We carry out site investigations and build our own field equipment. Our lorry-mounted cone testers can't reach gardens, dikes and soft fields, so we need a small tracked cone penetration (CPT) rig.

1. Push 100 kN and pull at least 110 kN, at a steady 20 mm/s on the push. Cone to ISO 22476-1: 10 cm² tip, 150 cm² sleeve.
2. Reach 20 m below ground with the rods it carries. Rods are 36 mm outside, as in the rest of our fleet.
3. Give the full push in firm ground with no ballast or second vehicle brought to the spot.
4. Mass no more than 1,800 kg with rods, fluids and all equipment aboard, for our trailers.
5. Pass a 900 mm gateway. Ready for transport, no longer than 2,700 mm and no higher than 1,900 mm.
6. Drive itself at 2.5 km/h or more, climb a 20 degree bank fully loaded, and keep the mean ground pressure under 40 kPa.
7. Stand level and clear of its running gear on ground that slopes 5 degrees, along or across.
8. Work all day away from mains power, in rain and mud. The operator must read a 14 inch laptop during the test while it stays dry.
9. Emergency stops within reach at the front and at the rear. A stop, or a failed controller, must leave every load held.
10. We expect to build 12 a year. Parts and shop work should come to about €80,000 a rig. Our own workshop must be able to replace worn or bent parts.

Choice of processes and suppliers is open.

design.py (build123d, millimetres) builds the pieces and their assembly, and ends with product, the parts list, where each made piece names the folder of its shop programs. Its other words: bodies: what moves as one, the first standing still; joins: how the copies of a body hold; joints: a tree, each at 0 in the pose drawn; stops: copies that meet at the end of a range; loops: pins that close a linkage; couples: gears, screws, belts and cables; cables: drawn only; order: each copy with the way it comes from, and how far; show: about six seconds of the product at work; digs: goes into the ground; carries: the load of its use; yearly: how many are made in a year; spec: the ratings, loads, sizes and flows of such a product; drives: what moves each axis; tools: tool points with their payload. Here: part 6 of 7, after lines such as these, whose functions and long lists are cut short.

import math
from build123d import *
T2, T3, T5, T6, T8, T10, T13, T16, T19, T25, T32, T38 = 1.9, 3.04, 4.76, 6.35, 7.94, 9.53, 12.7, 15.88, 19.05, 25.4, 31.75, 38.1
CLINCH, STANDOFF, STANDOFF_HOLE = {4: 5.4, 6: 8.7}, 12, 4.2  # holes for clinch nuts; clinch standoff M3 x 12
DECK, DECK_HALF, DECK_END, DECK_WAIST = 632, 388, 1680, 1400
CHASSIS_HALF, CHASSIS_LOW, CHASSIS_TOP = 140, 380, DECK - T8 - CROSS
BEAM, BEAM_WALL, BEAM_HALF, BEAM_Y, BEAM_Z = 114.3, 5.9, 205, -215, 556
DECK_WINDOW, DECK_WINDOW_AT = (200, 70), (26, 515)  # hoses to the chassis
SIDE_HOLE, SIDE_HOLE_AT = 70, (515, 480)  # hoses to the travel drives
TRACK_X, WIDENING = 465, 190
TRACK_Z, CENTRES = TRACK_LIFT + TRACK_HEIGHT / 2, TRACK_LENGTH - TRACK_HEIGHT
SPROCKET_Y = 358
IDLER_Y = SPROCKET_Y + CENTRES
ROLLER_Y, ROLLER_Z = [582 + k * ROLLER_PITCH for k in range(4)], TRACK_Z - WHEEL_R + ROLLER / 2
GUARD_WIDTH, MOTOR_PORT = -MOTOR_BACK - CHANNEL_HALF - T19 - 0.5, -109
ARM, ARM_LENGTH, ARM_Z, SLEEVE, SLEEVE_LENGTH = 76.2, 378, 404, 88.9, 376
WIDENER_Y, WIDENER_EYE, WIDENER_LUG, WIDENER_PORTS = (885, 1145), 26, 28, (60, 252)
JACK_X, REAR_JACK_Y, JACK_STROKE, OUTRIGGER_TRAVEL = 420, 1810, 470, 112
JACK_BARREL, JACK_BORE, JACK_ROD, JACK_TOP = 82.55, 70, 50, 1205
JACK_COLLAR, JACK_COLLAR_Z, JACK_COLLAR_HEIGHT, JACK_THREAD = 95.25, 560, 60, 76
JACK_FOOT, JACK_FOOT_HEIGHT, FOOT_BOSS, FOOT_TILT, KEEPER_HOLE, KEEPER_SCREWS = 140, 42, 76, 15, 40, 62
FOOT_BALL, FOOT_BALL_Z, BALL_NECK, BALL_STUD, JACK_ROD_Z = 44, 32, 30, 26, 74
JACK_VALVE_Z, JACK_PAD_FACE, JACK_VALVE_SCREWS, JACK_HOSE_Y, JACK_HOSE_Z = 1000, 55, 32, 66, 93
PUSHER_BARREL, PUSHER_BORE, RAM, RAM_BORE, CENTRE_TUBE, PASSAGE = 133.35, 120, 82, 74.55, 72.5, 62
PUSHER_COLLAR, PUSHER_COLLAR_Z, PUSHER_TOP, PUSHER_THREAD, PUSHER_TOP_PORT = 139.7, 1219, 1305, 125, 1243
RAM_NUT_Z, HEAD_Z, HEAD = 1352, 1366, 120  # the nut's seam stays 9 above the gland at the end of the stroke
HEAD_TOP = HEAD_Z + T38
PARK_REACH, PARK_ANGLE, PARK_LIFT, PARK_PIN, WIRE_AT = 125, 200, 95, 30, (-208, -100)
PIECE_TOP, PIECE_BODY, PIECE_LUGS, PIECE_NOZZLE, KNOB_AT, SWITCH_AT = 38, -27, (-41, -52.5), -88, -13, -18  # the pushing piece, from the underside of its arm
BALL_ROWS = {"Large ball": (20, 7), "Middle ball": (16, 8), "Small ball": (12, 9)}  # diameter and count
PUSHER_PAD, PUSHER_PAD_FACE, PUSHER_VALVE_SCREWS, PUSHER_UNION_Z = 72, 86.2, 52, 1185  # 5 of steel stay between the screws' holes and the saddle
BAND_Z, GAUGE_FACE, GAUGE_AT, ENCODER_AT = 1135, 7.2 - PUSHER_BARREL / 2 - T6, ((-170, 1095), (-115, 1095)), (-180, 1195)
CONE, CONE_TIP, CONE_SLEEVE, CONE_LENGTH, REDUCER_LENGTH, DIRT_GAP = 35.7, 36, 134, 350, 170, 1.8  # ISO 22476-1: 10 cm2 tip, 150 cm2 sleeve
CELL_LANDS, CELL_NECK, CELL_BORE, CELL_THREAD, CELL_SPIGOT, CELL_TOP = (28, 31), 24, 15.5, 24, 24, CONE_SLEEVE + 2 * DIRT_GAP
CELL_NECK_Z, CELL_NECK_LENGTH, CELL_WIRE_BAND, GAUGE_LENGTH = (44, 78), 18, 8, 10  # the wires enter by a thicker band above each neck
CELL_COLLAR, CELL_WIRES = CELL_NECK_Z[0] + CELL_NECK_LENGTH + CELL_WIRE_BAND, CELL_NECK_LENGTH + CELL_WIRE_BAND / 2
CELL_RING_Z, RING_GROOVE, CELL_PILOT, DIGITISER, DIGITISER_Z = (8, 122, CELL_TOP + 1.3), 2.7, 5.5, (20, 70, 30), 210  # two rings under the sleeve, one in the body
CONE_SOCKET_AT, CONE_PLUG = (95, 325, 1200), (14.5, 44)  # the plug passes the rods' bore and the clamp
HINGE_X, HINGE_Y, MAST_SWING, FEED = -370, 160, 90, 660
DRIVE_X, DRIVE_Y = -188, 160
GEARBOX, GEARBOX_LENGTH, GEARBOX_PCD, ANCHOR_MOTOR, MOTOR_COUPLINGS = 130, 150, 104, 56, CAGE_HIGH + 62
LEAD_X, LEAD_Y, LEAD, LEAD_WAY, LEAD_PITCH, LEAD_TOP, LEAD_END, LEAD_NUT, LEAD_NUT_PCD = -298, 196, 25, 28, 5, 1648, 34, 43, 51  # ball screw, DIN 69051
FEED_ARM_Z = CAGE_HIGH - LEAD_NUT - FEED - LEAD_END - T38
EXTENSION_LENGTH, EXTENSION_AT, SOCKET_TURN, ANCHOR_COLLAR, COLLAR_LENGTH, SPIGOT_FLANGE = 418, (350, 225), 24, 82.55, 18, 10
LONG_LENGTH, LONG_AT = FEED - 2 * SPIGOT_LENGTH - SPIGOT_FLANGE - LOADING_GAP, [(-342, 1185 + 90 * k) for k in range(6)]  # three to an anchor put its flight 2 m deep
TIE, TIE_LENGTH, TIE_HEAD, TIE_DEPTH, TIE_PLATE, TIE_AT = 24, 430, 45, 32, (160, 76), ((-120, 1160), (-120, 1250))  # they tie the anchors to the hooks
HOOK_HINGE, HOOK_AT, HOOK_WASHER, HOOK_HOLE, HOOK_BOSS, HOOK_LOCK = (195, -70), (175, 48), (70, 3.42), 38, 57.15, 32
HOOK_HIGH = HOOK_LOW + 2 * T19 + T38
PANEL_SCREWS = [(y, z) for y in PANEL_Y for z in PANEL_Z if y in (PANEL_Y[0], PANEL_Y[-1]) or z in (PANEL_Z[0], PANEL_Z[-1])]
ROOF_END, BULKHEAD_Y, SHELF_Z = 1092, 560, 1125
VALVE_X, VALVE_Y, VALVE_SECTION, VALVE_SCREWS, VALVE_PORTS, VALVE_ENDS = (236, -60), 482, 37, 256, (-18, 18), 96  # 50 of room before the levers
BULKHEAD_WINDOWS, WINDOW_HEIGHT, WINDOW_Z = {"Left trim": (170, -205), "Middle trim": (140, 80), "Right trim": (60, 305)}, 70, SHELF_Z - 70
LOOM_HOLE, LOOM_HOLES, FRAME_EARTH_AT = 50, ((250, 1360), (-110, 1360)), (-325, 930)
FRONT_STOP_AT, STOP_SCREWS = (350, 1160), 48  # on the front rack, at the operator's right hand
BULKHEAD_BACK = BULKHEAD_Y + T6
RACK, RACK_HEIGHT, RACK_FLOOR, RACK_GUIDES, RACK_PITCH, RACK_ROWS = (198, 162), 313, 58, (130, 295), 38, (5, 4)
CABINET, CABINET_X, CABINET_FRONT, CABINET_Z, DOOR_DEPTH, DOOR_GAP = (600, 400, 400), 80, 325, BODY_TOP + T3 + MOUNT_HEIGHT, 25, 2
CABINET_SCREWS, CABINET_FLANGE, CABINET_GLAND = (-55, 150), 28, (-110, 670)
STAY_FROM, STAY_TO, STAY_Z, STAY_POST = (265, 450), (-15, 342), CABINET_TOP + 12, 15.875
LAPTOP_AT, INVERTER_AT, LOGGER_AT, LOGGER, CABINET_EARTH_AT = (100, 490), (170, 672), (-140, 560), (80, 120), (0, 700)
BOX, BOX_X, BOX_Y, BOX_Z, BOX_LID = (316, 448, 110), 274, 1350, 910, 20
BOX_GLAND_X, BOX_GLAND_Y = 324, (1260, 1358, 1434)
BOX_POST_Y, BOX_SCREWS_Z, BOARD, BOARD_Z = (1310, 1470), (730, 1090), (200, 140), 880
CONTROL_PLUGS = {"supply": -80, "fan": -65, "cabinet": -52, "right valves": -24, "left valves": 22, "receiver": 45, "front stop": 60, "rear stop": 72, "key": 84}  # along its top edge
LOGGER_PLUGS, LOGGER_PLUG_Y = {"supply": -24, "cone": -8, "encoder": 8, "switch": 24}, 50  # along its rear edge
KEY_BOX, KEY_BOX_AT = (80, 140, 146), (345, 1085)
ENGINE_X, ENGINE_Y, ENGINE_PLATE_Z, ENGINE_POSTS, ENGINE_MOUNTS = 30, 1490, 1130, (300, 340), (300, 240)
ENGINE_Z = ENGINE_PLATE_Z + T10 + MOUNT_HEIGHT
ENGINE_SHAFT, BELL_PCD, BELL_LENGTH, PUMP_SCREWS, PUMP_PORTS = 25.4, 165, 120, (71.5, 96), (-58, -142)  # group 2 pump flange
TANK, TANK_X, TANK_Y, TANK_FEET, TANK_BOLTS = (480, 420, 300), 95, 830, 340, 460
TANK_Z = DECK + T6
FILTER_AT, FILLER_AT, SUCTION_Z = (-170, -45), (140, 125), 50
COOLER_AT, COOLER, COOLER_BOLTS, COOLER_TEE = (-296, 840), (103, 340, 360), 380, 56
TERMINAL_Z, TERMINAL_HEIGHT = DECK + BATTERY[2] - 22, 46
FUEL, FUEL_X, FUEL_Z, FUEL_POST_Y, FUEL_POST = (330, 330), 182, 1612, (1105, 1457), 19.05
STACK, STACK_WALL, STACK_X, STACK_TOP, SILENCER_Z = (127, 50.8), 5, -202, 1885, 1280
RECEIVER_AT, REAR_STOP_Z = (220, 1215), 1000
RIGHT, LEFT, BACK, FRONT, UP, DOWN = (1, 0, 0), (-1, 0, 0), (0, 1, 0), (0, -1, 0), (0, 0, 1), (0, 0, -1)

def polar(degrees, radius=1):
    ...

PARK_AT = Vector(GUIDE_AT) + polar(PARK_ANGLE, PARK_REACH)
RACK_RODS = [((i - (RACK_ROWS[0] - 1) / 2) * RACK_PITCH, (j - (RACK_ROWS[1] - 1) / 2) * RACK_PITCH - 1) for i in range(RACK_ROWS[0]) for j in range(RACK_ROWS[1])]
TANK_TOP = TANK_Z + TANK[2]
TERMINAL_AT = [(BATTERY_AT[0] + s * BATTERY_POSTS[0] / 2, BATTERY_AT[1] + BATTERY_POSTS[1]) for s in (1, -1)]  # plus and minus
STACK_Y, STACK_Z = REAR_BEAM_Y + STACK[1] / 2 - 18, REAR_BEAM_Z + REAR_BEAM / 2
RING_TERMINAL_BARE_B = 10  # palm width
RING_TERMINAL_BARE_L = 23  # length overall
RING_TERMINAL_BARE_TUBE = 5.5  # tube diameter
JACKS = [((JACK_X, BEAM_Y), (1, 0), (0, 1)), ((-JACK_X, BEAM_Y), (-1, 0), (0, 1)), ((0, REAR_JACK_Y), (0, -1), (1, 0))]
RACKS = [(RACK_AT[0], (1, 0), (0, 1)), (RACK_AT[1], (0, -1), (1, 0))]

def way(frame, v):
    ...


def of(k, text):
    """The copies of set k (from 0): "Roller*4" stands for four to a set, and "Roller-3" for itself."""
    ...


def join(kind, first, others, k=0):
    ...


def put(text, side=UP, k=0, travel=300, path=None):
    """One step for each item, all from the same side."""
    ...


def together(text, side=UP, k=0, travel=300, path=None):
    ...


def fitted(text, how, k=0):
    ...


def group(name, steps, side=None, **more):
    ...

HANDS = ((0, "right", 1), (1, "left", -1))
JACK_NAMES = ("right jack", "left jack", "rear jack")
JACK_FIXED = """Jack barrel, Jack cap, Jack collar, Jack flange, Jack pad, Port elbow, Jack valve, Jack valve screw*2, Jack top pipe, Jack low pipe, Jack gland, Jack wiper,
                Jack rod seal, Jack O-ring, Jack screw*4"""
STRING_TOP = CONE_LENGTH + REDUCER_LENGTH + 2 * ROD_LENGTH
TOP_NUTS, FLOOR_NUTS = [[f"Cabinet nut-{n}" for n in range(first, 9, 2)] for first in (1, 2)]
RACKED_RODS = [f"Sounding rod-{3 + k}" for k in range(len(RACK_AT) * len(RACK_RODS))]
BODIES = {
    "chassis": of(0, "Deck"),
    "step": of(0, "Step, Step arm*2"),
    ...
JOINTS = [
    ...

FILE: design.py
    {"name": "stay slide", "type": "slide", "on": "stay tube", "moves": "stay rod", "at": [*STAY_TO, STAY_Z], "axis": list((Vector(STAY_TO) - Vector(STAY_FROM)).normalized()), "range": [0, 190]},
]
STOPS = [{"joint": "step", "at": 0, "between": ["Step arm-1", "Front beam-1"]}, {"joint": "step", "at": 90, "between": ["Step-1", "Front lug-1"]},
         *[{"joint": "bayonet", "at": at, "between": ["Keeper pin-1", "Park arm-1"]} for at in (0, 90)],
         {"joint": "mast", "at": MAST_SWING, "between": ["Mast arm-1", "Mast stop-1"]},
         {"joint": "anchor feed", "at": 0, "between": ["Carriage top-1", "Feed stop-3"]}, {"joint": "anchor feed", "at": FEED, "between": ["Carriage back-1", "Feed stop-1"]}]
COUPLES = [{"follows": "lead screw", "drive": "anchor feed", "ratio": 360 / LEAD_PITCH, "between": ["Lead screw-1", "Lead nut-1"], "unit": True}]

PRESSURE = 20.5  # N/mm2, the main relief; port reliefs hold the pusher to 100 kN down and 180 bar up, and give the anchor drive 175 bar and its feed 45 (9 on the way down, by the relief on its motor)


def force(outer, inner=0, pressure=PRESSURE):
    return round(pressure * math.pi / 4 * (outer ** 2 - inner ** 2), -2)

# Only the travel drives have a brake of their own: load-holding and check valves hold the ram, the jacks and the widening, and a closed spool the anchor feed.
# Once the flight has bitten, the feed's spool is put in float, and the anchor draws the carriage after it through the ball screw.
DRIVES = [
    {"joint": "pusher", "by": ["Pusher barrel-1", "Pusher piston-1"], "rated": 100000, "peak": force(PUSHER_BORE, CENTRE_TUBE, 18), "speed": 20, "brake": True},
    {"joint": "anchor", "by": ["Anchor drive case-1", "Anchor spindle-1"], "rated": 2500, "peak": 2500, "speed": 80, "brake": False},
    {"joint": "anchor feed", "by": ["Feed motor case-1", "Feed motor shaft-1"], "rated": 2500, "peak": 12500, "speed": 15.5, "brake": True},
]
for k, hand, s in HANDS:
    track = f"{hand} track"
    BODIES[track] = of(k, """Left channel, Right channel, Drive plate, Diaphragm*2, Arm web*2, Channel bridge, Motor guard, Track arm*2, Track lug*2, Skid, Fork guide*4, Tensioner stop, Tensioner,
                             Tensioner bolt*2, Idler fork, Idler axle, Idler inner ring*2, Idler spacer*2, Idler screw*2, Roller axle*4, Roller bolt*8, Hatch*2, Hatch bolt*4,
                             Travel drive case, Drive bolt*8, Motor cover, Motor cover screw*3, Widener rod, Rubber track""") + of(2 * k + 1, "Widener bolt, Widener nut")
    BODIES[f"{hand} sprocket"] = of(k, "Travel drive hub, Sprocket, Sprocket screw*10")
    BODIES[f"{hand} idler"] = of(k, "Idler hub, Idler disc, Idler outer ring*2")
    BODIES[f"{hand} outrigger"] = of(k, "Outrigger beam, Outrigger plate, Outrigger gusset*2, Jack seat, Stop strip, " + JACK_FIXED)
    BODIES[f"{hand} hook"] = of(k, "Hook plate*2, Hook web, Hook knuckle, Hook pin, Hook spring pin")
    BODIES[f"{hand} hook lock"] = of(k, "Plunger pin")
    hinge = [s * HOOK_HINGE[0], HOOK_HINGE[1], HOOK_HIGH]
    JOINTS += [
        {"name": f"{hand} widening", "type": "slide", "on": "chassis", "moves": track, "at": [s * CHASSIS_HALF, WIDENER_Y[k], ARM_Z], "axis": [s, 0, 0], "range": [-WIDENING, 0]},
        {"name": f"{hand} drive", "type": "hinge", "on": track, "moves": f"{hand} sprocket", "at": [s * TRACK_X, SPROCKET_Y, TRACK_Z], "axis": RIGHT},
        {"name": f"{hand} idler", "type": "hinge", "on": track, "moves": f"{hand} idler", "at": [s * TRACK_X, IDLER_Y, TRACK_Z], "axis": RIGHT},
        {"name": f"{hand} outrigger", "type": "slide", "on": "chassis", "moves": f"{hand} outrigger", "at": [s * BEAM_HALF, BEAM_Y, BEAM_Z], "axis": [s, 0, 0],
         "range": [-OUTRIGGER_TRAVEL, 0], "holds_by": of(k, "Wing screw, Stop strip")},
        {"name": f"{hand} hook lock", "type": "slide", "on": "chassis", "moves": f"{hand} hook lock", "at": [hinge[0] + s * HOOK_LOCK, hinge[1] - HOOK_LOCK, HOOK_HIGH], "axis": UP, "range": [0, 12],
         "holds_by": of(k, "Plunger case, Plunger pin")},
        {"name": f"{hand} hook", "type": "hinge", "on": "chassis", "moves": f"{hand} hook", "at": hinge, "axis": [0, 0, -s], "range": [0, 90], "after": {f"{hand} hook lock": 12},
         "holds_by": [f"Plunger pin-{k + 1}", f"Hook plate-{2 * k + 2}"]},
    ]
    for i, y in enumerate(ROLLER_Y):
        BODIES[f"{hand} roller {i + 1}"] = of(4 * k + i, "Roller")
        JOINTS.append({"name": f"{hand} roller {i + 1}", "type": "hinge", "on": track, "moves": f"{hand} roller {i + 1}", "at": [s * TRACK_X, y, ROLLER_Z], "axis": RIGHT})
    STOPS += [{"joint": f"{hand} outrigger", "at": at, "between": of(k, "Stop strip, Wing screw")} for at in (0, -OUTRIGGER_TRAVEL)]
    STOPS += [{"joint": f"{hand} hook", "at": at, "between": [f"Hook plate-{2 * k + 2}", f"Chassis side-{k + 1}"]} for at in (0, 90)]
    COUPLES.append({"follows": f"{hand} idler", "drive": f"{hand} drive", "between": of(k, "Idler disc, Sprocket"), "belt": f"Rubber track-{k + 1}"})
    DRIVES += [{"joint": f"{hand} drive", "by": of(k, "Travel drive case, Travel drive hub"), "rated": 900, "peak": 1000, "speed": 310, "brake": True},
               {"joint": f"{hand} widening", "by": of(k, "Widener barrel, Widener rod"), "rated": force(40, 25), "peak": force(40), "speed": 30, "brake": True}]
for k, name in enumerate(JACK_NAMES):
    BODIES[name] = of(k, "Jack rod, Jack piston, Jack piston seal, Bonded seal, Piston screw, Jack ball")
    BODIES[f"{name} foot"] = of(k, "Jack foot, Foot keeper, Foot screw*3")
    JOINTS.append({"name": name, "type": "slide", "on": ("right outrigger", "left outrigger", "chassis")[k], "moves": name, "at": [*JACKS[k][0], JACK_COLLAR_Z], "axis": UP, "range": [0, JACK_STROKE]})
    JOINTS.append({"name": f"{name} foot", "type": "ball", "on": name, "moves": f"{name} foot", "at": [*JACKS[k][0], FOOT_BALL_Z], "axis": UP, "range": [-FOOT_TILT, FOOT_TILT],
                   "after": {name: 100}, "holds_by": "load"})
    DRIVES.append({"joint": name, "by": of(k, "Jack barrel, Jack piston"), "rated": force(JACK_BORE, JACK_ROD), "peak": force(JACK_BORE), "speed": 40, "brake": True})

# Welds are MAG; the oil pipes, the sheet-metal boxes and the stay's nut are TIG welded.
JOINS = [
    *join("weld", "Chassis side*2", "Pusher seat, Nose plate, Belly plate, Hook yoke, Front beam, Rear beam, Rear jack seat, Sleeve*4, Cross member*3"),
    *join("weld", "Front beam", "Front lug*2, Mouth plate*2, Mouth block*2, Hook yoke"), *join("weld", "Hook yoke", "Front lug*2"), *join("weld", "Rear beam", "Rear lug*2, Tow eye, Stack guard"),
    *join("weld", "Chassis side-2", "Chassis lug-1, Chassis lug-2, Side strip-2"), *join("weld", "Chassis side-1", "Chassis lug-3, Chassis lug-4, Side strip-1"),
    *join("weld", "Deck", "Cross member*3, Apron bearer, Front post*2, Rear post*2, Mid post, Bulkhead, Engine post*4, Box post*2, Cradle, Anchor post, Tube socket*9, Rack wall*2, Rack gusset, Battery frame, Clamp peg"),
    *join("weld", "Apron bearer", "Cross member"), *join("weld", "Cross rail-1", "Front post*2, Mid post"), *join("weld", "Cross rail-2", "Top rail*2"),
    *join("weld", "Roof", "Top rail*2, Cross rail-1, Bulkhead, Pad peg*2"), *join("weld", "Valve shelf", "Bulkhead, Mid post, Front post-1"), *join("weld", "Mast lug*2", "Front post-2, Bulkhead"),
    *join("weld", "Mast lug", "Mast stop"), *join("weld", "Hose guard", "Mid post, Hose rail"), *join("weld", "Engine plate", "Engine post*4"), *join("weld", "Step", "Step arm*2"),
    *join("weld", "Tank shell", "Tank end*2, Tank lid, Tank foot*2, Suction stub, Weld boss*2"), *join("weld", "Tank lid", "Tank end*2"),
    *join("weld", "Pusher base", "Pusher foot, Centre tube, Pusher barrel, Port elbow-4"), *join("weld", "Pusher barrel", "Pusher collar, Band"), *join("weld", "Band", "Gauge plate, Guide lug-1"),
    *join("weld", "Pusher collar", "Pusher pad, Gauge plate, Guide lug-2"), *join("weld", "Guide tube", "Pusher foot, Guide web"),
    *join("weld", "Feed pipe", "Port elbow-4"), *join("crimp", "Feed pipe", "Pusher valve"), *join("weld", "Ram tube", "Pusher piston, Ram nut"),
    *join("weld", "Centre tube", "Centre nose"), *join("weld", "Casing", "Casing flange, Casing collar"), *join("weld", "Ram head", "Wire arm"),
    *join("press", "Ram head", "Park pin"), *join("press", "Pushing piece", "Keeper pin"), *join("glue", "Load cell", "Strain gauge*4"), *join("glue", "Cone body", "Digitiser"),
    *join("rests", "Clamp body", "Deck"), *join("rests", "Ground pad-1", "Roof"), *join("rests", "Ground pad-2", "Ground pad-1"), *join("rests", "Ground pad-3", "Ground pad-2"),
    *join("weld", "Extension tube", "Extension spigot, Anchor collar"), *[[f"Long extension-{n}", f"Extension spigot-{n + 1}", "weld"] for n in range(1, 7)],
    *[[spigot, f"Tube socket-{n + 1}", "rests"] for n, spigot in enumerate(of(0, "Extension spigot*7, Tie spigot*2"))],
    *join("weld", "Front post", "Post tab"), *join("weld", "Mid post", "Socket tab"), *join("weld", "Rack wall", "Stop bracket, Rack gusset"), *join("weld", "Control box", "Box top, Box bottom"), *join("glue", "Roof seal", "Cabinet top, Cabinet wrap"),
    *join("weld", "Mast tube", "Mast rail*2, Mast arm*2, Feed arm"), *join("weld", "Mast arm*2", "Mast web, Mast knuckle"), *join("weld", "Carriage back", "Carriage base"),
    *join("press", "Spring pin", "Lead screw, Feed motor shaft"), *join("press", "Knuckle pin", "Mast knuckle, Mast pin"),
    *join("weld", "Cabinet wrap", "Seal frame-2, Hinge pin half*2"), *join("weld", "Cabinet top", "Stay post"), *join("weld", "Door", "Seal frame, Hinge cap half*2"),
    *join("weld", "Stay bracket", "Stay nut, Stay shoe"), *join("glue", "Door", "Pane"), *join("glue", "Seal frame", "Door gasket"), *join("glue", "Control lid", "Lid gasket"),
    *join("press", "Control box", "Control standoff*6"), *join("press", "Box top", "Lid nut-1, Lid nut-2"), *join("press", "Box bottom", "Lid nut-3, Lid nut-4"),
    *join("press", "Door", "Bracket nut*2"), *join("press", "Cabinet top", ", ".join(TOP_NUTS)),
    *join("press", "Cabinet floor", "Logger standoff*4, Inverter nut*2, Earth nut, " + ", ".join(FLOOR_NUTS)),
    *join("clamp", "Battery", "Fuse terminal, Isolator"), *join("rests", "Laptop", "Cabinet floor"),
    *[[rod, f"Rack floor-{i // len(RACK_RODS) + 1}", "rests"] for i, rod in enumerate(RACKED_RODS)],
]
for k, (inner, outer) in enumerate((("Left channel", "Right channel"), ("Right channel", "Left channel"))):
    JOINS += [
        *join("weld", "Top rail", "Front post, Rear post, Fuel post*2", k), *join("weld", "Sill", "Front post, Rear post", k),
        *join("weld", inner, f"{outer}, Drive plate, Diaphragm*2, Arm web*2, Channel bridge, Track arm*2, Track lug*2, Skid, Tensioner stop, Fork guide-{4 * k + 2}, Fork guide-{4 * k + 4}", k),
        *join("weld", outer, f"Diaphragm*2, Arm web*2, Channel bridge, Skid, Tensioner stop, Fork guide-{4 * k + 1}, Fork guide-{4 * k + 3}", k), *join("weld", "Drive plate", "Motor guard", k),
        *join("weld", "Idler hub", "Idler disc", k), *join("press", "Idler hub", "Idler outer ring*2", k),
        *join("weld", "Outrigger plate", "Outrigger beam, Outrigger gusset*2, Jack seat", k), *join("weld", "Jack seat", "Outrigger gusset*2, Stop strip", k),
        *join("weld", "Hook plate*2", "Hook web, Hook knuckle", k), *join("weld", "Hook web", "Hook knuckle", k), *join("weld", "Anchor tube", "Anchor point, Flight", k),
        *join("weld", "Rack wall", "Rack floor, Rack guide*2", k), *join("press", "Hook spring pin", "Hook knuckle, Hook pin", k)]
for k in range(3):
    JOINS += [*join("weld", "Jack barrel", "Jack cap, Jack collar, Jack flange, Jack pad", k), *join("weld", "Port elbow", "Jack collar, Jack low pipe", k),
              *join("weld", "Jack cap", "Jack top pipe", k), *join("crimp", "Jack valve", "Jack top pipe, Jack low pipe", k)]


def track_steps(k, hand, out):
    inward = tuple(-v for v in out)
    idler = put("Idler hub, Idler disc, Idler axle", out, k)
    for n, side in ((2 * k, out), (2 * k + 1, inward)):
        idler += together("Idler inner ring, Idler outer ring", side, n) + put("Idler spacer", side, n)
    steps = put("Left channel, Right channel, Skid", UP, k) + put("Tensioner stop, Diaphragm*2, Arm web*2, Channel bridge", DOWN, k) + put("Fork guide*4", BACK, k) + put("Drive plate, Motor guard, Track arm*2, Track lug*2", inward, k)
    steps += group(f"{hand} fork", put("Idler fork", UP, k) + put("Tensioner", FRONT, k) + put(f"Tensioner bolt-{2 * k + 2}", BACK)
                   + group(f"{hand} idler", idler, BACK)
                   + put(f"Idler screw-{2 * k + 1}", out) + put(f"Idler screw-{2 * k + 2}", inward), BACK)
    steps += put(f"Tensioner bolt-{2 * k + 1}", path=[[0, -40, 0], [0, 0, -200]])
    for n in range(4 * k, 4 * k + 4):
        steps += together("Roller, Roller axle", DOWN, n) + put(f"Roller bolt-{2 * n + 1}", out) + put(f"Roller bolt-{2 * n + 2}", inward)
    steps += put("Hatch, Hatch bolt*2", out, 2 * k) + put("Hatch, Hatch bolt*2", inward, 2 * k + 1)
    steps += group(f"{hand} drive", together("Travel drive case, Travel drive hub", out, k) + put("Sprocket, Sprocket screw*10", out, k), out, path=[list(Vector(out) * 45), [0, -400, 0]])
    steps += put("Drive bolt*8, Motor cover, Motor cover screw*3", inward, k)
    return (together("Widener barrel, Widener rod", out, k, 700) + group(f"{hand} track", steps, out, travel=500) + put("Widener bolt*2", DOWN, k, 150)
            + [step for n, side in ((2 * k, inward), (2 * k + 1, out)) for step in put("Widener nut", UP, n, path=[[0, 0, 90], list(Vector(side) * 500)])])


def jack_steps(k):
    out, back = way(JACKS[k], RIGHT), way(JACKS[k], BACK)
    pipes = put("Jack valve, Jack top pipe", UP, k) + put("Jack low pipe", DOWN, k)
    rod = put("Jack rod, Jack piston, Bonded seal, Piston screw, Jack piston seal", UP, k)
    steps = (put("Jack barrel, Jack flange, Jack cap", UP, k) + put("Jack collar", DOWN, k) + put("Jack pad", back, k)
             + group(f"jack pipes {k + 1}", pipes, out) + put("Jack valve screw*2", back, k) + put("Port elbow", out, k) + group(f"jack rod {k + 1}", rod, DOWN)
             + group(f"jack gland {k + 1}", put("Jack gland, Jack rod seal, Jack O-ring", UP, k) + put("Jack wiper", DOWN, k), DOWN))
    foot = put("Jack foot, Jack ball, Foot keeper, Foot screw*3", UP, k)
    return group(JACK_NAMES[k], steps, UP) + put("Jack screw*4", UP, k) + group(f"jack foot {k + 1}", foot, DOWN)


def clinch_steps(nuts):
    """Two into each flange of a pan, from inside."""
    return put(", ".join(nuts[:2]), LEFT, travel=20) + put(", ".join(nuts[2:]), RIGHT, travel=20)


def anchor_steps(k, up):
    return put("Anchor tube", UP, k) + put("Flight, Anchor point", tuple(-v for v in up), k)


# The chassis, with the body frame, is welded and painted first.
ORDER = [
    *put("Chassis side-1"), *put("Pusher seat, Nose plate, Belly plate, Chassis side-2", LEFT), *put("Sleeve*4", RIGHT), *put("Hook yoke, Front beam, Mouth plate*2, Rear jack seat"),
    *put("Front lug-1, Mouth block-1, Chassis lug-3, Chassis lug-4, Side strip-1", RIGHT), *put("Front lug-2, Mouth block-2, Chassis lug-1, Chassis lug-2, Side strip-2", LEFT),
    *put("Rear beam", BACK), *put("Rear lug-1", RIGHT), *put("Rear lug-2", LEFT), *put("Tow eye", DOWN),
    *put("Stack guard, Cross member*3, Apron bearer, Deck, Engine post*4, Engine plate, Box post*2, Cradle, Anchor post, Tube socket*9, Battery frame, Clamp peg"),
    *[step for k, f in enumerate(RACKS) for step in group(f"rack {k + 1}", put("Rack wall", UP, k) + put("Rack floor, Rack guide*2", way(f, BACK), k), UP)], *put("Stop bracket, Rack gusset"),
    *put("Front post*2, Rear post*2, Mid post, Sill*2, Bulkhead, Valve shelf"), *put("Mast lug*2", FRONT, path=[[3, 0, 0], [0, -500, 0]]), *put("Top rail*2, Cross rail*2, Roof, Fuel post*4, Pad peg*2"),
    *put("Hose guard, Hose rail, Post tab", FRONT), *put("Socket tab", LEFT, travel=60), *put("Mast stop, Thrust washer", travel=40),
    *put("Deck trim", travel=30), *put("Side grommet-1", RIGHT, travel=30), *put("Side grommet-2", LEFT, travel=30), *put(", ".join(BULKHEAD_WINDOWS) + ", Loom grommet*2", BACK, travel=30),
    *group("mast", [
        *put("Mast tube"), *put("Mast rail*2, Feed stop*2", FRONT), *put("Feed arm, Mast arm*2, Mast knuckle, Mast web", LEFT), *together("Feed motor case, Feed motor shaft", DOWN),
        *put("Feed motor screw*4, Lead screw"), *put("Spring pin", FRONT)], UP, path=[[95, 0, 0], [0, 0, 1300]]),
    *put("Mast pin", travel=400), *put("Knuckle pin", LEFT), *put("Mast lock pin, Ball knob-2", travel=400),
]
for k, hand, s in HANDS:
    out = (s, 0, 0)
    ORDER += track_steps(k, hand, out)
    ORDER += put("Hook washer", out, k) + group(f"{hand} hook", put(f"Hook plate-{2 * k + 1}") + put("Hook knuckle, Hook web", UP, k) + put(f"Hook plate-{2 * k + 2}"), out)
    ORDER += put("Hook pin", DOWN, k) + put("Hook spring pin", FRONT, k, 80) + together("Plunger case, Plunger pin", UP, k, 40)
    ORDER += group(f"{hand} outrigger", put("Outrigger beam", UP, k) + put("Outrigger plate, Outrigger gusset*2", out, k) + put("Jack seat, Stop strip", UP, k), out)
    ORDER += put("Wing screw", UP, k) + jack_steps(k)
ORDER += [
    *fitted("Rubber track*2", "wound"),  # an endless belt, levered over the wheels with the tensioner let off
    *jack_steps(2),
    *group("step", put("Step") + put("Step arm*2", DOWN), FRONT), *put("Step washer*2"),
    *put("Step bolt-2", RIGHT, travel=60), *put("Step bolt-1", LEFT, travel=60), *put("Step nut-1", RIGHT, travel=17), *put("Step nut-2", LEFT, travel=17),
    *put("Plunger spacer", RIGHT, travel=60), *together("Plunger case-3, Plunger pin-3", RIGHT, travel=60),
    *group("pusher", [
        *put("Pusher foot, Pusher base, Centre tube, Centre nose, Pusher barrel, Band, Pusher collar"), *put("Guide lug*2, Gauge plate", FRONT),
        *group("guide", put("Guide tube, Guide web"), UP), *put("Guide bolt*2, Pusher pad, Port elbow-4", RIGHT),
        *group("pusher valve", put("Pusher valve") + put("Feed pipe", DOWN), RIGHT), *put("Pusher valve screw*2", RIGHT),
        *group("casing", put("Casing, Casing collar") + put("Casing flange", DOWN), DOWN), *put("Dirt wiper", DOWN),
        *group("ram", put("Pusher piston, Ram tube, Ram nut") + put("Ram scraper, Centre seal, Pusher piston seal", DOWN), UP),
        *group("pusher gland", put("Pusher gland, Ram wiper") + put("Ram seal, Pusher O-ring", DOWN), UP),
        *group("head", put("Ram head, Park pin") + put("Wire arm", LEFT), UP), *put("Head screw-1", RIGHT), *put("Head screw-2", BACK),
        *put("Gauge*2, Depth encoder, Encoder screw*2", FRONT)], UP),
    *put("Pusher washer*2, Pusher bolt*2", path=[[0, 0, 300], [-600, 0, 0]]), *put("Pusher washer*2, Pusher bolt*2", UP, 1),
    *group("string", [
        *put("Load cell"), *put("Strain gauge-1, Strain gauge-3", RIGHT), *put("Strain gauge-2, Strain gauge-4", LEFT), *put("Upper cone ring, Upper dirt seal, Body ring"),
        *group("cone body", put("Cone body") + put("Digitiser", DOWN), UP), *put("Lower cone ring, Friction sleeve, Lower dirt seal, Cone tip", DOWN),
        *put("Short rod, Sounding rod-1, Sounding rod-2")], UP),
    *group("pushing piece", put("Pushing piece") + put("Park arm", polar(PARK_ANGLE + 90)) + put("Keeper pin") + put("Ball knob", polar(PARK_ANGLE))
           + put("Proximity switch", polar(PARK_ANGLE + 90)) + put("Guide rod", DOWN) + put("Guide screw"), UP, travel=1000),
    *group("clamp", [  # the balls are stuck in their pockets with grease
        *put("Clamp body"),
        *group("ball cage", put("Ball cage") + [step for name, (_, count) in BALL_ROWS.items() for k in range(count) for step in put(name, polar(k * 360 / count), k, 30)], UP),
        *put("Locking plate, Locking screw*2"), *put("Cage knob-1", BACK), *put("Cage knob-2", FRONT)], UP, path=[[0, 0, 70], [-110, -90, 0], [0, 0, 1300]]),
    *group("anchor", anchor_steps(0, UP), LEFT, path=[[0, -120, 0], [-500, 0, 0]]),
    *group("carriage", put("Carriage back") + put("Gib*2", BACK) + put("Carriage base, Gib screw*6", FRONT) + put("Cage post*4") + put("Post screw*4", DOWN)
           + together("Anchor drive case, Anchor spindle", DOWN) + put("Gearbox screw*8"), UP, travel=600),
    *group("carriage top", put("Carriage top") + put("Lead nut, Lead nut screw*6", DOWN), UP), *put("Cage bolt*4"), *put("Feed stop*2", FRONT, 1, 25),
    *put("Coupling bolt", FRONT, travel=102), *put("Coupling nut", BACK, travel=31),
    *group("driver", put("Extension spigot, Extension tube, Anchor collar"), UP, path=[[0, 0, 80], [400, 0, 0]]),
    *put("Coupling bolt-2", path=[polar(SOCKET_TURN - 90, 102), [400, 0, 0]]), *put("Coupling nut-2", path=[polar(SOCKET_TURN + 90, 31), polar(SOCKET_TURN, 26), [300, -250, 0]]),
    *[step for k in range(len(LONG_AT)) for step in group(f"extension {k + 1}", put("Extension spigot", UP, k + 1) + put("Long extension", UP, k), UP, path=[[0, 0, 80], [-400, 0, 0]])
      + put("Coupling bolt", LEFT, k + 2) + put("Coupling nut", k=k + 2, path=[[31, 0, 0], [0, 0, 1300]])],
    *[step for k in range(len(TIE_AT)) for step in put("Tie spigot", UP, k) + put("Coupling bolt", RIGHT, k + 8, 110) + put("Coupling nut", k=k + 8, path=[[-31, 0, 0], [0, 0, 1300]])
      + put("Tie stud, Tie plate, Tie nut", UP, k, 450)],
    *group("spare anchor", anchor_steps(1, FRONT), UP, path=[[0, 0, 100], [0, 30, 0], [0, 0, 300]]), *put("Stowage bolt"), *put("Cone socket, Cone plug", FRONT, travel=60),
    *put("Receiver, Receiver screw*2", path=[[0, 70, 0], [400, 0, 0]]),
    *group("tank", put("Tank shell") + put("Tank end-1", RIGHT) + put("Tank end-2", LEFT) + put("Tank foot*2", DOWN) + put("Suction stub, Weld boss*2", BACK) + put("Tank lid")
           + put("Drain plug, Sight glass", BACK) + put("Return filter, Filter bolt*2, Filler, Filler screw*3"), RIGHT, path=[[0, 0, 45], [800, 0, 0]]),
    *put("Tank bolt*4"), *put("Oil cooler", LEFT, path=[[0, 0, 45], [-300, 0, 0]]), *put("Cooler bolt*4"),
    *put("Battery, Battery clamp*2, Battery bolt*4", path=[[0, 0, 200], [-400, 0, 0]]), *put("Fuse terminal, Isolator", path=[[0, 0, 30], [-400, 0, 0]]),
    *put("Earth tag, Earth screw", path=[[0, -30, 0], [-200, 0, 0]]),
    *together("Stop station-1, Stop button-1"), *put("Stop screw*2", FRONT, travel=80),
    *[step for k in (1, 0) for step in group(f"valves {k + 1}", put("Valve bank, Valve lever*5", UP, k), RIGHT, travel=700)], *put("Valve bolt*4", path=[[0, 0, 90], [700, 0, 0]]),
    *together("Stop station-2, Stop button-2", BACK), *put("Stop screw*2", BACK, 1),
    *put("Engine mount*4"), *put("Engine bolt*4", DOWN),
    *group("power pack", together("Engine, Engine cowl, Fan screen, Oil filter") + put("Coupling, Bell housing, Bell screw*4, Pump, Pump screw*4", DOWN), UP), *put("Engine bolt*4", UP, 1, 25),
    *put("Silencer"), *put("Silencer bolt*2", BACK),
    {"put": RACKED_RODS[len(RACK_RODS)::RACK_ROWS[1]], "path": [[RACK_PITCH, 0, 0], [0, 0, 900]]},  # the row under the hose rail
    {"put": [rod for rod in RACKED_RODS if rod not in RACKED_RODS[len(RACK_RODS)::RACK_ROWS[1]]], "from": UP, "travel": 300},
    *put("Fuel tray, Tray bolt*4"), *together("Fuel tank, Fuel cap"), *put("Fuel screw*4"),
    *group("control box", put("Control box, Box top") + put("Box bottom", DOWN) + put("Control standoff*6", LEFT) + put("Lid nut*2", DOWN, travel=20) + put("Lid nut*2", UP, 1, 20), RIGHT),
    *put("Box screw*4", RIGHT), *put("Key grommet", BACK, travel=30), *together("Key box, Key switch", BACK), *put("Key box screw*2", FRONT, travel=40),
    *[step for k in (1, 2, 3) for step in put("Cable gland", UP, k, 40) + put("Gland nut", DOWN, k, 40)],
    *put("Control board, Control board screw*6", RIGHT), *group("control lid", put("Control lid") + put("Lid gasket", LEFT), RIGHT),
    *put("Lid screw*2", travel=20), *put("Lid screw*2", DOWN, 1, 20),
    *put("Cabinet mount*4"), *put("Cabinet bolt*4", path=[[0, 0, -65], [750, 0, 0]]),
    *group("cabinet floor", put("Cabinet floor") + clinch_steps(FLOOR_NUTS) + put("Logger standoff*4, Inverter nut*2, Earth nut, Cable gland-1", DOWN) + put("Gland nut-1"), UP),
    *put("Cabinet bolt*4", UP, 1), *put("Logger board, Logger screw*4, Inverter, Inverter screw*2, Earth tag-2, Earth screw-2, Laptop"),
    *group("cabinet wrap", put("Cabinet wrap, Seal frame-2") + put("Hinge pin half*2", RIGHT), UP),
    *group("door", put("Door") + put("Bracket nut*2, Seal frame", BACK) + put("Hinge cap half*2", RIGHT) + put("Pane, Door gasket", BACK) + together("Lock case, Lock handle", FRONT)
           + put("Lock nut", BACK) + group("stay bracket", put("Stay bracket, Stay shoe") + put("Stay nut", DOWN), FRONT) + put("Bracket screw*2", FRONT), UP, path=[[0, 0, 15], [0, -8, 0], [0, 0, 450]]),
    *put("Lock tongue, Lock screw", path=[[0, 30, 0], [0, 0, 300]]),
    *group("cabinet top", put("Cabinet top, Stay post") + clinch_steps(TOP_NUTS), UP), *put("Cabinet screw*4", RIGHT), *put("Cabinet screw*4", LEFT, 1),
    *fitted("Roof seal", "poured"), *together("Stay tube, Stay rod"), *put("Stay screw*2"), *put("Ground pad-1, Ground pad-2, Ground pad-3"),
    *put("Side panel", RIGHT), *put(f"Panel screw*{len(PANEL_SCREWS)}", RIGHT), *put("Vent panel", LEFT), *put(f"Panel screw*{len(PANEL_SCREWS)}", LEFT, 1),
]

HOSE, ORANGE, RED, WIRE, EARTH = "#2b2826 rubber", "#e0641e rubber", "red rubber", "black rubber", "#9bb52a rubber"
CABLES = []


def run(d, finish, *way_points, radius=None):
    """A hose or cable along corners, each rounded as far as its legs allow; a name among them gives the body of those that follow."""
    corners, bodies, body = [], [], "chassis"
    for item in way_points:
        if isinstance(item, str):
            body = item
        else:
            corners.append(Vector(item))
            bodies.append(body)
    legs = [b - a for a, b in zip(corners, corners[1:])]
    halves = [0, *[math.tan(math.radians(a.get_angle(b)) / 2) for a, b in zip(legs, legs[1:])], 0]
    fits = [leg.length / (a + b or 1) for leg, a, b in zip(legs, halves, halves[1:])]
    through = [[bodies[0], corners[0], legs[0].normalized()]]
    for k in range(1, len(legs)):
        reach = halves[k] * min(fits[k - 1], fits[k], radius or 8 * d)
        for leg, side in ((legs[k - 1], -1), (legs[k], 1)):
            point = corners[k] + leg.normalized() * side * reach
            if (point - through[-1][1]).length > 1 and (point - corners[-1]).length > 1:
                through.append([bodies[k], point, leg.normalized()])
    through.append([bodies[-1], corners[-1], legs[-1].normalized()])
    CABLES.append({"d": d, "finish": finish, "through": [[body, list(point), list(heading)] for body, point, heading in through]})


def port(bank, section, row, drop):
    """The first two corners of a hose that leaves a valve section."""
    x, y = VALVE_X[bank] + section * VALVE_SECTION, VALVE_Y + VALVE_PORTS[row]
    return (x, y, SHELF_Z), (x, y, drop)


def below_deck(bank, section, row, lane, level):
    """From a valve section down through the deck, to its level in the chassis."""
    y = DECK_WINDOW_AT[1] + (15 if row else -15)
    return *port(bank, section, row, 880), (lane, y, DECK + 60), (lane, y, level)


# Hoses to the jacks, tracks and widening cylinders
HOSE_Y, HOSE_TOP, HOSE_LOW = BEAM_Y + JACK_HOSE_Y, JACK_VALVE_Z + JACK_HOSE_Z, JACK_VALVE_Z - JACK_HOSE_Z
for k, hand, s in HANDS:
    jack, drive, widener = ((2, 108), (1, 84), (-2, 38)) if s > 0 else ((0, -60), (1, -23), (2, 14))
    shift = [[(-108, 380, z)] if s < 0 else [] for z in (540, 520)]
    run(14, HOSE, *below_deck(k, jack[0], 0, jack[1], 540), *shift[0], (s * 108, -92, 540), (s * 108, -92, 630), (s * 168, -115, 710), (s * 150, -125, 900), (s * 200, HOSE_Y + 12, 1020),
        f"{hand} outrigger", (s * 325, HOSE_Y, 1025), (s * 352, HOSE_Y, HOSE_LOW), (s * (JACK_X - 25), HOSE_Y, HOSE_LOW))
    run(14, HOSE, *below_deck(k, jack[0], 1, jack[1], 520), *shift[1], (s * 108, -130, 520), (s * 108, -130, 620), (s * 142, HOSE_Y, 700), (s * 124, HOSE_Y, 950),
        (s * 200, HOSE_Y, HOSE_TOP), f"{hand} outrigger", (s * (JACK_X - 25), HOSE_Y, HOSE_TOP), radius=200)
    for row, z in enumerate((TRACK_Z + 14, TRACK_Z - 14)):
        *start, low = below_deck(k, drive[0], row, drive[1], SIDE_HOLE_AT[1])
        run(14, HOSE, *start, low, (s * 175, *low[1:]), f"{hand} track", (s * (TRACK_X + MOTOR_PORT), low[1], z), (s * (TRACK_X + MOTOR_PORT), SPROCKET_Y + 58, z), radius=50)
    for row in (0, 1):
        level, x = 500 + 40 * k + 20 * row, s * (WIDENER_PORTS[row] - CHASSIS_HALF - WIDENER_LUG)
        run(14, HOSE, *below_deck(k, widener[0], row, widener[1], level), (widener[1], WIDENER_Y[k] - 220, level), (x, WIDENER_Y[k], level), (x, WIDENER_Y[k], ARM_Z + 35), radius=50)
run(14, HOSE, *below_deck(0, -1, 0, 62, 462), (62, 1400, 462), (100, 1728, 462), (100, 1728, 720), (JACK_HOSE_Y + 100, 1790, HOSE_LOW), (JACK_HOSE_Y + 100, 1900, HOSE_LOW),
    (JACK_HOSE_Y, 1900, HOSE_LOW), (JACK_HOSE_Y, REAR_JACK_Y + 25, HOSE_LOW), radius=50)
run(14, HOSE, *below_deck(0, -1, 1, 62, 481), (62, 1400, 481), (100, 1700, 481), (100, 1700, 800), (JACK_HOSE_Y + 100, 1760, HOSE_TOP), (JACK_HOSE_Y + 100, 1900, HOSE_TOP),
    (JACK_HOSE_Y, 1900, HOSE_TOP), (JACK_HOSE_Y, REAR_JACK_Y + 25, HOSE_TOP), radius=50)

# The pusher's hoses end in quick couplings, so that it can be lifted off; the anchor's hang in a loop behind the mast.
COUPLING_X, COUPLING_Z = PUSHER_PAD_FACE + 36, PUSHER_TOP_PORT - 154
run(20, HOSE, *port(0, 0, 0, 1040), (205, 400, 1000), (100, 380, 960), (70, 270, 900), (-98, 90, 750), (-98, -160, 690), (25, -165, 838), (COUPLING_X - 12, -110, 945), (COUPLING_X, -20, 1020),
    (COUPLING_X, -20, COUPLING_Z))
run(20, HOSE, *port(0, 0, 1, 990), (215, 410, 940), (COUPLING_X + 3, 385, 890), (COUPLING_X + 3, 200, 720), (COUPLING_X, 20, 720), (COUPLING_X, 20, COUPLING_Z))
for k, (x, z) in enumerate(GAUGE_AT):  # a test hose from each side of the piston to its gauge
    lane = PUSHER_PAD_FACE + 32 - 24 * k
    run(5, HOSE, (x, GAUGE_FACE + 12, z), (x, -15, z), (-70, 82 - 7 * k, z), (lane, 76 - 6 * k, z), (lane, 70, PUSHER_TOP_PORT + 30), (lane, 36, PUSHER_TOP_PORT + 30))
for row, s in enumerate((-1, 1)):
    low, x = 880 - 25 * row, -140 + 11 * s
    run(14, HOSE, *port(1, -2, row, low), (x, 295, low), "carriage", (x, 295, MOTOR_COUPLINGS + 50), (DRIVE_X + 11 * s, DRIVE_Y, MOTOR_COUPLINGS + 50),
        (DRIVE_X + 11 * s, DRIVE_Y, MOTOR_COUPLINGS), radius=50)
    high, x = 1010 - 30 * row, LEAD_X + 11 * s
    run(12, HOSE, *port(1, -1, row, high), (-125, 360 - 10 * s, high), (x, 345, high - 70), (x, 345, 686), "mast", (x, LEAD_Y, 686), (x, LEAD_Y, FEED_ARM_Z - 110), radius=45)

# Suction, pressure and return lines, fuel and exhaust; both returns go through the cooler and then the filter
PUMP_Z = ENGINE_Z - BELL_LENGTH
PUMP_HIGH, PUMP_LOW = PUMP_Z + PUMP_PORTS[0], PUMP_Z + PUMP_PORTS[1]
FILTER_X, FILTER_Y, FILTER_Z = TANK_X + FILTER_AT[0], TANK_Y + FILTER_AT[1], TANK_TOP + T10 + 30
COOLER_IN, COOLER_OUT = [(COOLER_AT[0] - 20, COOLER_AT[1] + s * 130, DECK + COOLER[2] + rise) for s, rise in ((-1, COOLER_TEE), (1, 16))]
COOLER_BRANCH = (COOLER_IN[0] + 30, COOLER_IN[1], COOLER_IN[2] - COOLER_TEE / 2)


def end_port(bank, side, lane):
    """From a valve bank's end plate through the bulkhead."""
    x = VALVE_X[bank] + side * VALVE_ENDS
    return (x, VALVE_Y, SHELF_Z), (x, VALVE_Y, WINDOW_Z), (lane, BULKHEAD_Y + 70, WINDOW_Z)


run(32, HOSE, (ENGINE_X, TANK_Y + TANK[1] / 2 + 40, TANK_Z + SUCTION_Z), (ENGINE_X, 1650, TANK_Z + SUCTION_Z), (ENGINE_X, 1650, PUMP_LOW), (ENGINE_X, ENGINE_Y + 36, PUMP_LOW))
run(18, HOSE, *end_port(0, 1, 300), (ENGINE_X, 1060, 1020), (ENGINE_X, 1320, PUMP_HIGH), (ENGINE_X, ENGINE_Y - 36, PUMP_HIGH))
run(18, HOSE, *end_port(1, 1, 36), (ENGINE_X, 1080, 970), (ENGINE_X, 1320, PUMP_LOW), (ENGINE_X, ENGINE_Y - 36, PUMP_LOW))
run(18, HOSE, *end_port(0, -1, 120), (40, COOLER_BRANCH[1] - 5, 1000), (-150, COOLER_BRANCH[1], 1005), (-200, *COOLER_BRANCH[1:]), COOLER_BRANCH, radius=56)
run(18, HOSE, *end_port(1, -1, -170), (*COOLER_IN[:2], 1150), COOLER_IN, radius=56)
run(18, HOSE, COOLER_OUT, (*COOLER_OUT[:2], 1110), (-190, 990, 1110), (FILTER_X, 980, FILTER_Z), (FILTER_X, FILTER_Y + 52, FILTER_Z))
run(12, WIRE, (150, 1340, FUEL_Z - 66), (150, 1340, 1500), (120, 1245, 1480), (90, 1245, 1320), (90, ENGINE_Y - 185, 1320))
run(30, "steel", (ENGINE_X - 173, ENGINE_Y + 193, ENGINE_Z + 135), (STACK_X, 1742, ENGINE_Z + 135), (STACK_X, STACK_Y - STACK_WALL - 130, ENGINE_Z + 135))
run(30, "steel", (ENGINE_X + 173, ENGINE_Y + 193, ENGINE_Z + 135), (260, 1740, ENGINE_Z + 135), (190, STACK_Y - STACK_WALL - 75, 1360), (STACK_X + 55, STACK_Y - STACK_WALL - 75, 1360))

# Battery leads and the loom from the control box, mostly
BOX_TOP, CRANKCASE_X, SOLENOID_Y = BOX_Z + BOX[1] / 2, ENGINE_X + 135, VALVE_Y + 60
POSTS = [(x, y, TERMINAL_Z + TERMINAL_HEIGHT) for x, y in TERMINAL_AT]
TAG_END, TAG_RISE = RING_TERMINAL_BARE_L - RING_TERMINAL_BARE_B / 2, RING_TERMINAL_BARE_TUBE / 2
PLUS_X, MINUS_X, POST_Y = TERMINAL_AT[0][0], TERMINAL_AT[1][0], TERMINAL_AT[0][1]
STARTER = (ENGINE_X - 150, ENGINE_Y - 120, ENGINE_Z + 115)


def from_plug(name, gland, dx, dy, height):
    """From a plug of the control board up through a gland."""
    x, y, plug = BOX_GLAND_X + dx, BOX_GLAND_Y[gland] + dy, (BOX_X + STANDOFF + 6, BOX_Y + CONTROL_PLUGS[name])
    return (*plug, BOARD_Z + BOARD[1] / 2), (*plug, BOARD_Z + BOARD[1] / 2 + 30), (x, y, BOX_TOP - 35), (x, y, height)

def to_logger(name, dx, dy):
    """From the bulkhead up through the cabinet's gland and down to a plug of the logger."""
    x, y, plug = CABINET_GLAND[0] + dx, CABINET_GLAND[1] + dy, (LOGGER_AT[0] + LOGGER_PLUGS[name], LOGGER_AT[1] + LOGGER_PLUG_Y)
    z = LOOM_HOLES[1][1] - 2 * dy
    return (x, 480, z), (x, y, z), (x, y, CABINET_Z + 70 + 2 * dy), (*plug, CABINET_Z + 70 + 2 * dy), (*plug, CABINET_Z + STANDOFF + 10)


run(10, RED, POSTS[0], (*POSTS[0][:2], 910), (-220, 500, WINDOW_Z - 15), (-220, 1280, WINDOW_Z - 15), (-220, *STARTER[1:]), (STARTER[0] - 35, *STARTER[1:]), radius=35)
run(10, WIRE, POSTS[1], (*POSTS[1][:2], 910), (-245, 500, WINDOW_Z - 15), (-245, 1380, WINDOW_Z - 15), (-245, 1480, ENGINE_Z + 45), (ENGINE_X - 112, 1480, ENGINE_Z + 45), radius=35)
run(9, WIRE, *from_plug("supply", 0, -2, -5, 1262), (290, 1060, 1262), (-134, 700, 1130), (-134, 640, WINDOW_Z + 15), (-134, 528, WINDOW_Z + 15), (-134, 528, 990), (PLUS_X + 15, 500, 930),
    (PLUS_X + 15, POST_Y, 890), (PLUS_X + 15, POST_Y, POSTS[0][2]), radius=35)
run(5, WIRE, (PLUS_X + 15, 493, 940), (PLUS_X + 15, 470, 890), (MINUS_X + 60, 470, 880), (MINUS_X + 15, POST_Y, 880), (MINUS_X + 15, POST_Y, POSTS[1][2]))  # its return core
run(5, EARTH, (FRAME_EARTH_AT[0], BULKHEAD_Y - TAG_RISE, FRAME_EARTH_AT[1] + TAG_END), (FRAME_EARTH_AT[0], BULKHEAD_Y - TAG_RISE, 985), (MINUS_X - 15, POST_Y - 5, 985),
    (MINUS_X - 15, POST_Y, POSTS[1][2]))
run(6, WIRE, *from_plug("fan", 0, 6, 3, 1190), (345, 1200, 1190), (300, 1060, 1190), (COOLER_AT[0] + 25, COOLER_AT[1], 1190), (COOLER_AT[0] + 25, COOLER_AT[1], DECK + 325))
run(7, WIRE, *from_plug("cabinet", 0, -5, 4, 1310), (280, 1000, 1310), (CABINET_GLAND[0] + 5, CABINET_GLAND[1] + 4, 1310), (CABINET_GLAND[0] + 5, CABINET_GLAND[1] + 4, CABINET_Z + 35),
    (INVERTER_AT[0] - 88, INVERTER_AT[1], CABINET_Z + 35), radius=25)
run(9, ORANGE, *from_plug("right valves", 1, 0, -5, 1372), (324, 800, 1372), (256, 640, 1370), (256, 505, 1370), (VALVE_X[0] - 2 * VALVE_SECTION, 505, 1375),
    (VALVE_X[0] - 2 * VALVE_SECTION, SOLENOID_Y, 1250), (VALVE_X[0] - 2 * VALVE_SECTION, SOLENOID_Y, SHELF_Z + 43))
run(9, ORANGE, *from_plug("left valves", 1, 0, 5, 1385), (310, 800, 1385), (242, 640, 1360), (242, 530, 1355), (135, 534, 1355), (120, SOLENOID_Y, 1270), (VALVE_X[1] + 2 * VALVE_SECTION, SOLENOID_Y, 1250),
    (VALVE_X[1] + 2 * VALVE_SECTION, SOLENOID_Y, SHELF_Z + 43), radius=28)
run(6, WIRE, *from_plug("receiver", 2, -5, -4, 1335), (290, 1100, 1335), (RECEIVER_AT[0], 700, RECEIVER_AT[1]), (RECEIVER_AT[0], BULKHEAD_BACK + 55, RECEIVER_AT[1]))
run(6, WIRE, *from_plug("front stop", 2, 5, -4, 1350), (340, 1100, 1350), (291, 700, WINDOW_Z - 18), (291, 430, WINDOW_Z - 18), (338, 400, 980), (338, 400, DECK + 8), (320, 315, DECK + 8),
    (140, 315, DECK + 8), (140, 100, DECK + 8), (176, 90, DECK + 8), (176, -76, DECK + 8), (300, -76, DECK + 8), (300, -76, FRONT_STOP_AT[1] - 60),
    (FRONT_STOP_AT[0] - 15, -100, FRONT_STOP_AT[1] - 58), (FRONT_STOP_AT[0] - 15, -100, FRONT_STOP_AT[1] - 34), radius=20)
run(6, WIRE, *from_plug("rear stop", 2, 0, 5, 1200), (300, 1600, 1200), (230, 1715, 1150), (-100, 1715, 950), (-100, STACK_Y + 27, REAR_STOP_Z), (STACK_X + 34, STACK_Y + 27, REAR_STOP_Z))
run(8, WIRE, *from_plug("key", 2, 0, 0, 0)[:2], (KEY_BOX_AT[0], 1465, KEY_BOX_AT[1]), (KEY_BOX_AT[0], BOX_Y + BOX[0] / 2 + 20, KEY_BOX_AT[1]))
run(8, WIRE, (KEY_BOX_AT[0] - 20, 1570, KEY_BOX_AT[1] + KEY_BOX[2] / 2), (KEY_BOX_AT[0] - 20, 1620, 1235), (262, 1610, 1270), (275, 1560, 1355), (262, 1420, 1355), (215, 1420, 1290), (CRANKCASE_X, 1420, 1290))

# Sensors, and the leads inside the cabinet. The cone's cable is threaded through the rods, and ends in a plug on the mid post:
# unplugged, it is drawn out of the spare rods and the clamp is dropped over it
ENCODER_Y, SWITCH_Z, COIL, COIL_PITCH = GAUGE_FACE - 25, HEAD_TOP + SWITCH_AT, 9, 12
SWITCH_WAY, (SOCKET_X, SOCKET_Y, SOCKET_Z) = Vector(polar(PARK_ANGLE + 90)), CONE_SOCKET_AT
(COIL_X, COIL_Y, _), COIL_TOP, COIL_TURNS = PARK_AT + SWITCH_WAY * 88, SWITCH_Z - 36, 38
for k, z in enumerate(CELL_NECK_Z):  # each half bridge has three cores
    for s in (1, -1):
        level, core, band = CONE_TIP + z + CELL_WIRES, (s * (2 + 3 * k), 0), s * (CELL_LANDS[k] - 1) / 2
        run(0.8, RED, "string", (s * (CELL_NECK + 1) / 2, 0, level - 9), (band, 0, level - 5), (band, 0, level), (*core, level), (*core, DIGITISER_Z), radius=1.5)
run(5, "grey rubber", "string", (0, 0, DIGITISER_Z + sum(DIGITISER[1:])), (0, 0, STRING_TOP), "ram", (0, 0, 1545), (0, 80, 1545), "chassis", (0, 90, 960), (60, 170, 960), (SOCKET_X, 190, SOCKET_Z),
    (SOCKET_X, SOCKET_Y - 4 - CONE_PLUG[1], SOCKET_Z))
run(5, "grey rubber", (SOCKET_X, SOCKET_Y + 15, SOCKET_Z), (SOCKET_X, 385, SOCKET_Z), (SOCKET_X, 400, 1368), *to_logger("cone", -5, -4))
run(5, ORANGE, (ENCODER_AT[0] + 35, ENCODER_Y, ENCODER_AT[1]), (-100, ENCODER_Y, ENCODER_AT[1]), (-100, ENCODER_Y, 1270), (-100, 100, 1320), (-100, 320, 1368), *to_logger("encoder", 4, -5))
run(1, "steel", (*WIRE_AT, ENCODER_AT[1] + 52), "ram", (*WIRE_AT, HEAD_Z + T6))
run(3, WIRE, (COIL_X + COIL, COIL_Y, 870), (COIL_X + COIL, COIL_Y + 15, 862), (-65, -160, 872), (-65, -100, 940), (-85, -40, 1000), (-85, 250, 1000), (-115, 270, 1352), *to_logger("switch", -4, 5))
CABLES[-1]["through"][:1] = [  # it begins as a coiled lead, which follows the ram
    ["pushing piece", list(PARK_AT + SWITCH_WAY * 68 + (0, 0, SWITCH_Z)), list(SWITCH_WAY)], ["pushing piece", list(PARK_AT + SWITCH_WAY * 82 + (0, 0, SWITCH_Z - 14)), DOWN],
    *[["ram", [COIL_X + COIL * polar(a)[0], COIL_Y + COIL * polar(a)[1], COIL_TOP - COIL_PITCH * a / 360], [*polar(a + 90)[:2], -COIL_PITCH / math.tau / COIL]]
      for a in range(180, 360 * COIL_TURNS + 1, 90)]]
run(5, WIRE, (INVERTER_AT[0] - 88, INVERTER_AT[1] - 25, CABINET_Z + 50), (-60, 640, CABINET_Z + 50), (-90, 630, CABINET_Z + 105), (LOGGER_AT[0] + LOGGER_PLUGS["supply"], 610, CABINET_Z + 105),
    (LOGGER_AT[0] + LOGGER_PLUGS["supply"], LOGGER_AT[1] + LOGGER_PLUG_Y, CABINET_Z + STANDOFF + 10))
run(4, WIRE, (LOGGER_AT[0], LOGGER_AT[1] - LOGGER[1] / 2, CABINET_Z + 18), (LOGGER_AT[0], 460, CABINET_Z + 18), (LAPTOP_AT[0] - 170, 460, CABINET_Z + 18))
run(4, EARTH, (INVERTER_AT[0] - 88, CABINET_EARTH_AT[1], CABINET_Z + 14), (60, CABINET_EARTH_AT[1], CABINET_Z + 14), (42, CABINET_EARTH_AT[1], CABINET_Z + T2 + TAG_RISE),
    (CABINET_EARTH_AT[0] + TAG_END, CABINET_EARTH_AT[1], CABINET_Z + T2 + TAG_RISE))
run(6, WIRE, (INVERTER_AT[0] + 88, INVERTER_AT[1], CABINET_Z + 18), (320, INVERTER_AT[1], CABINET_Z + 18), (320, 560, CABINET_Z + 18), (LAPTOP_AT[0] + 170, 560, CABINET_Z + 18))

product = {
    "name": "100 kN",
    "yearly": 12,
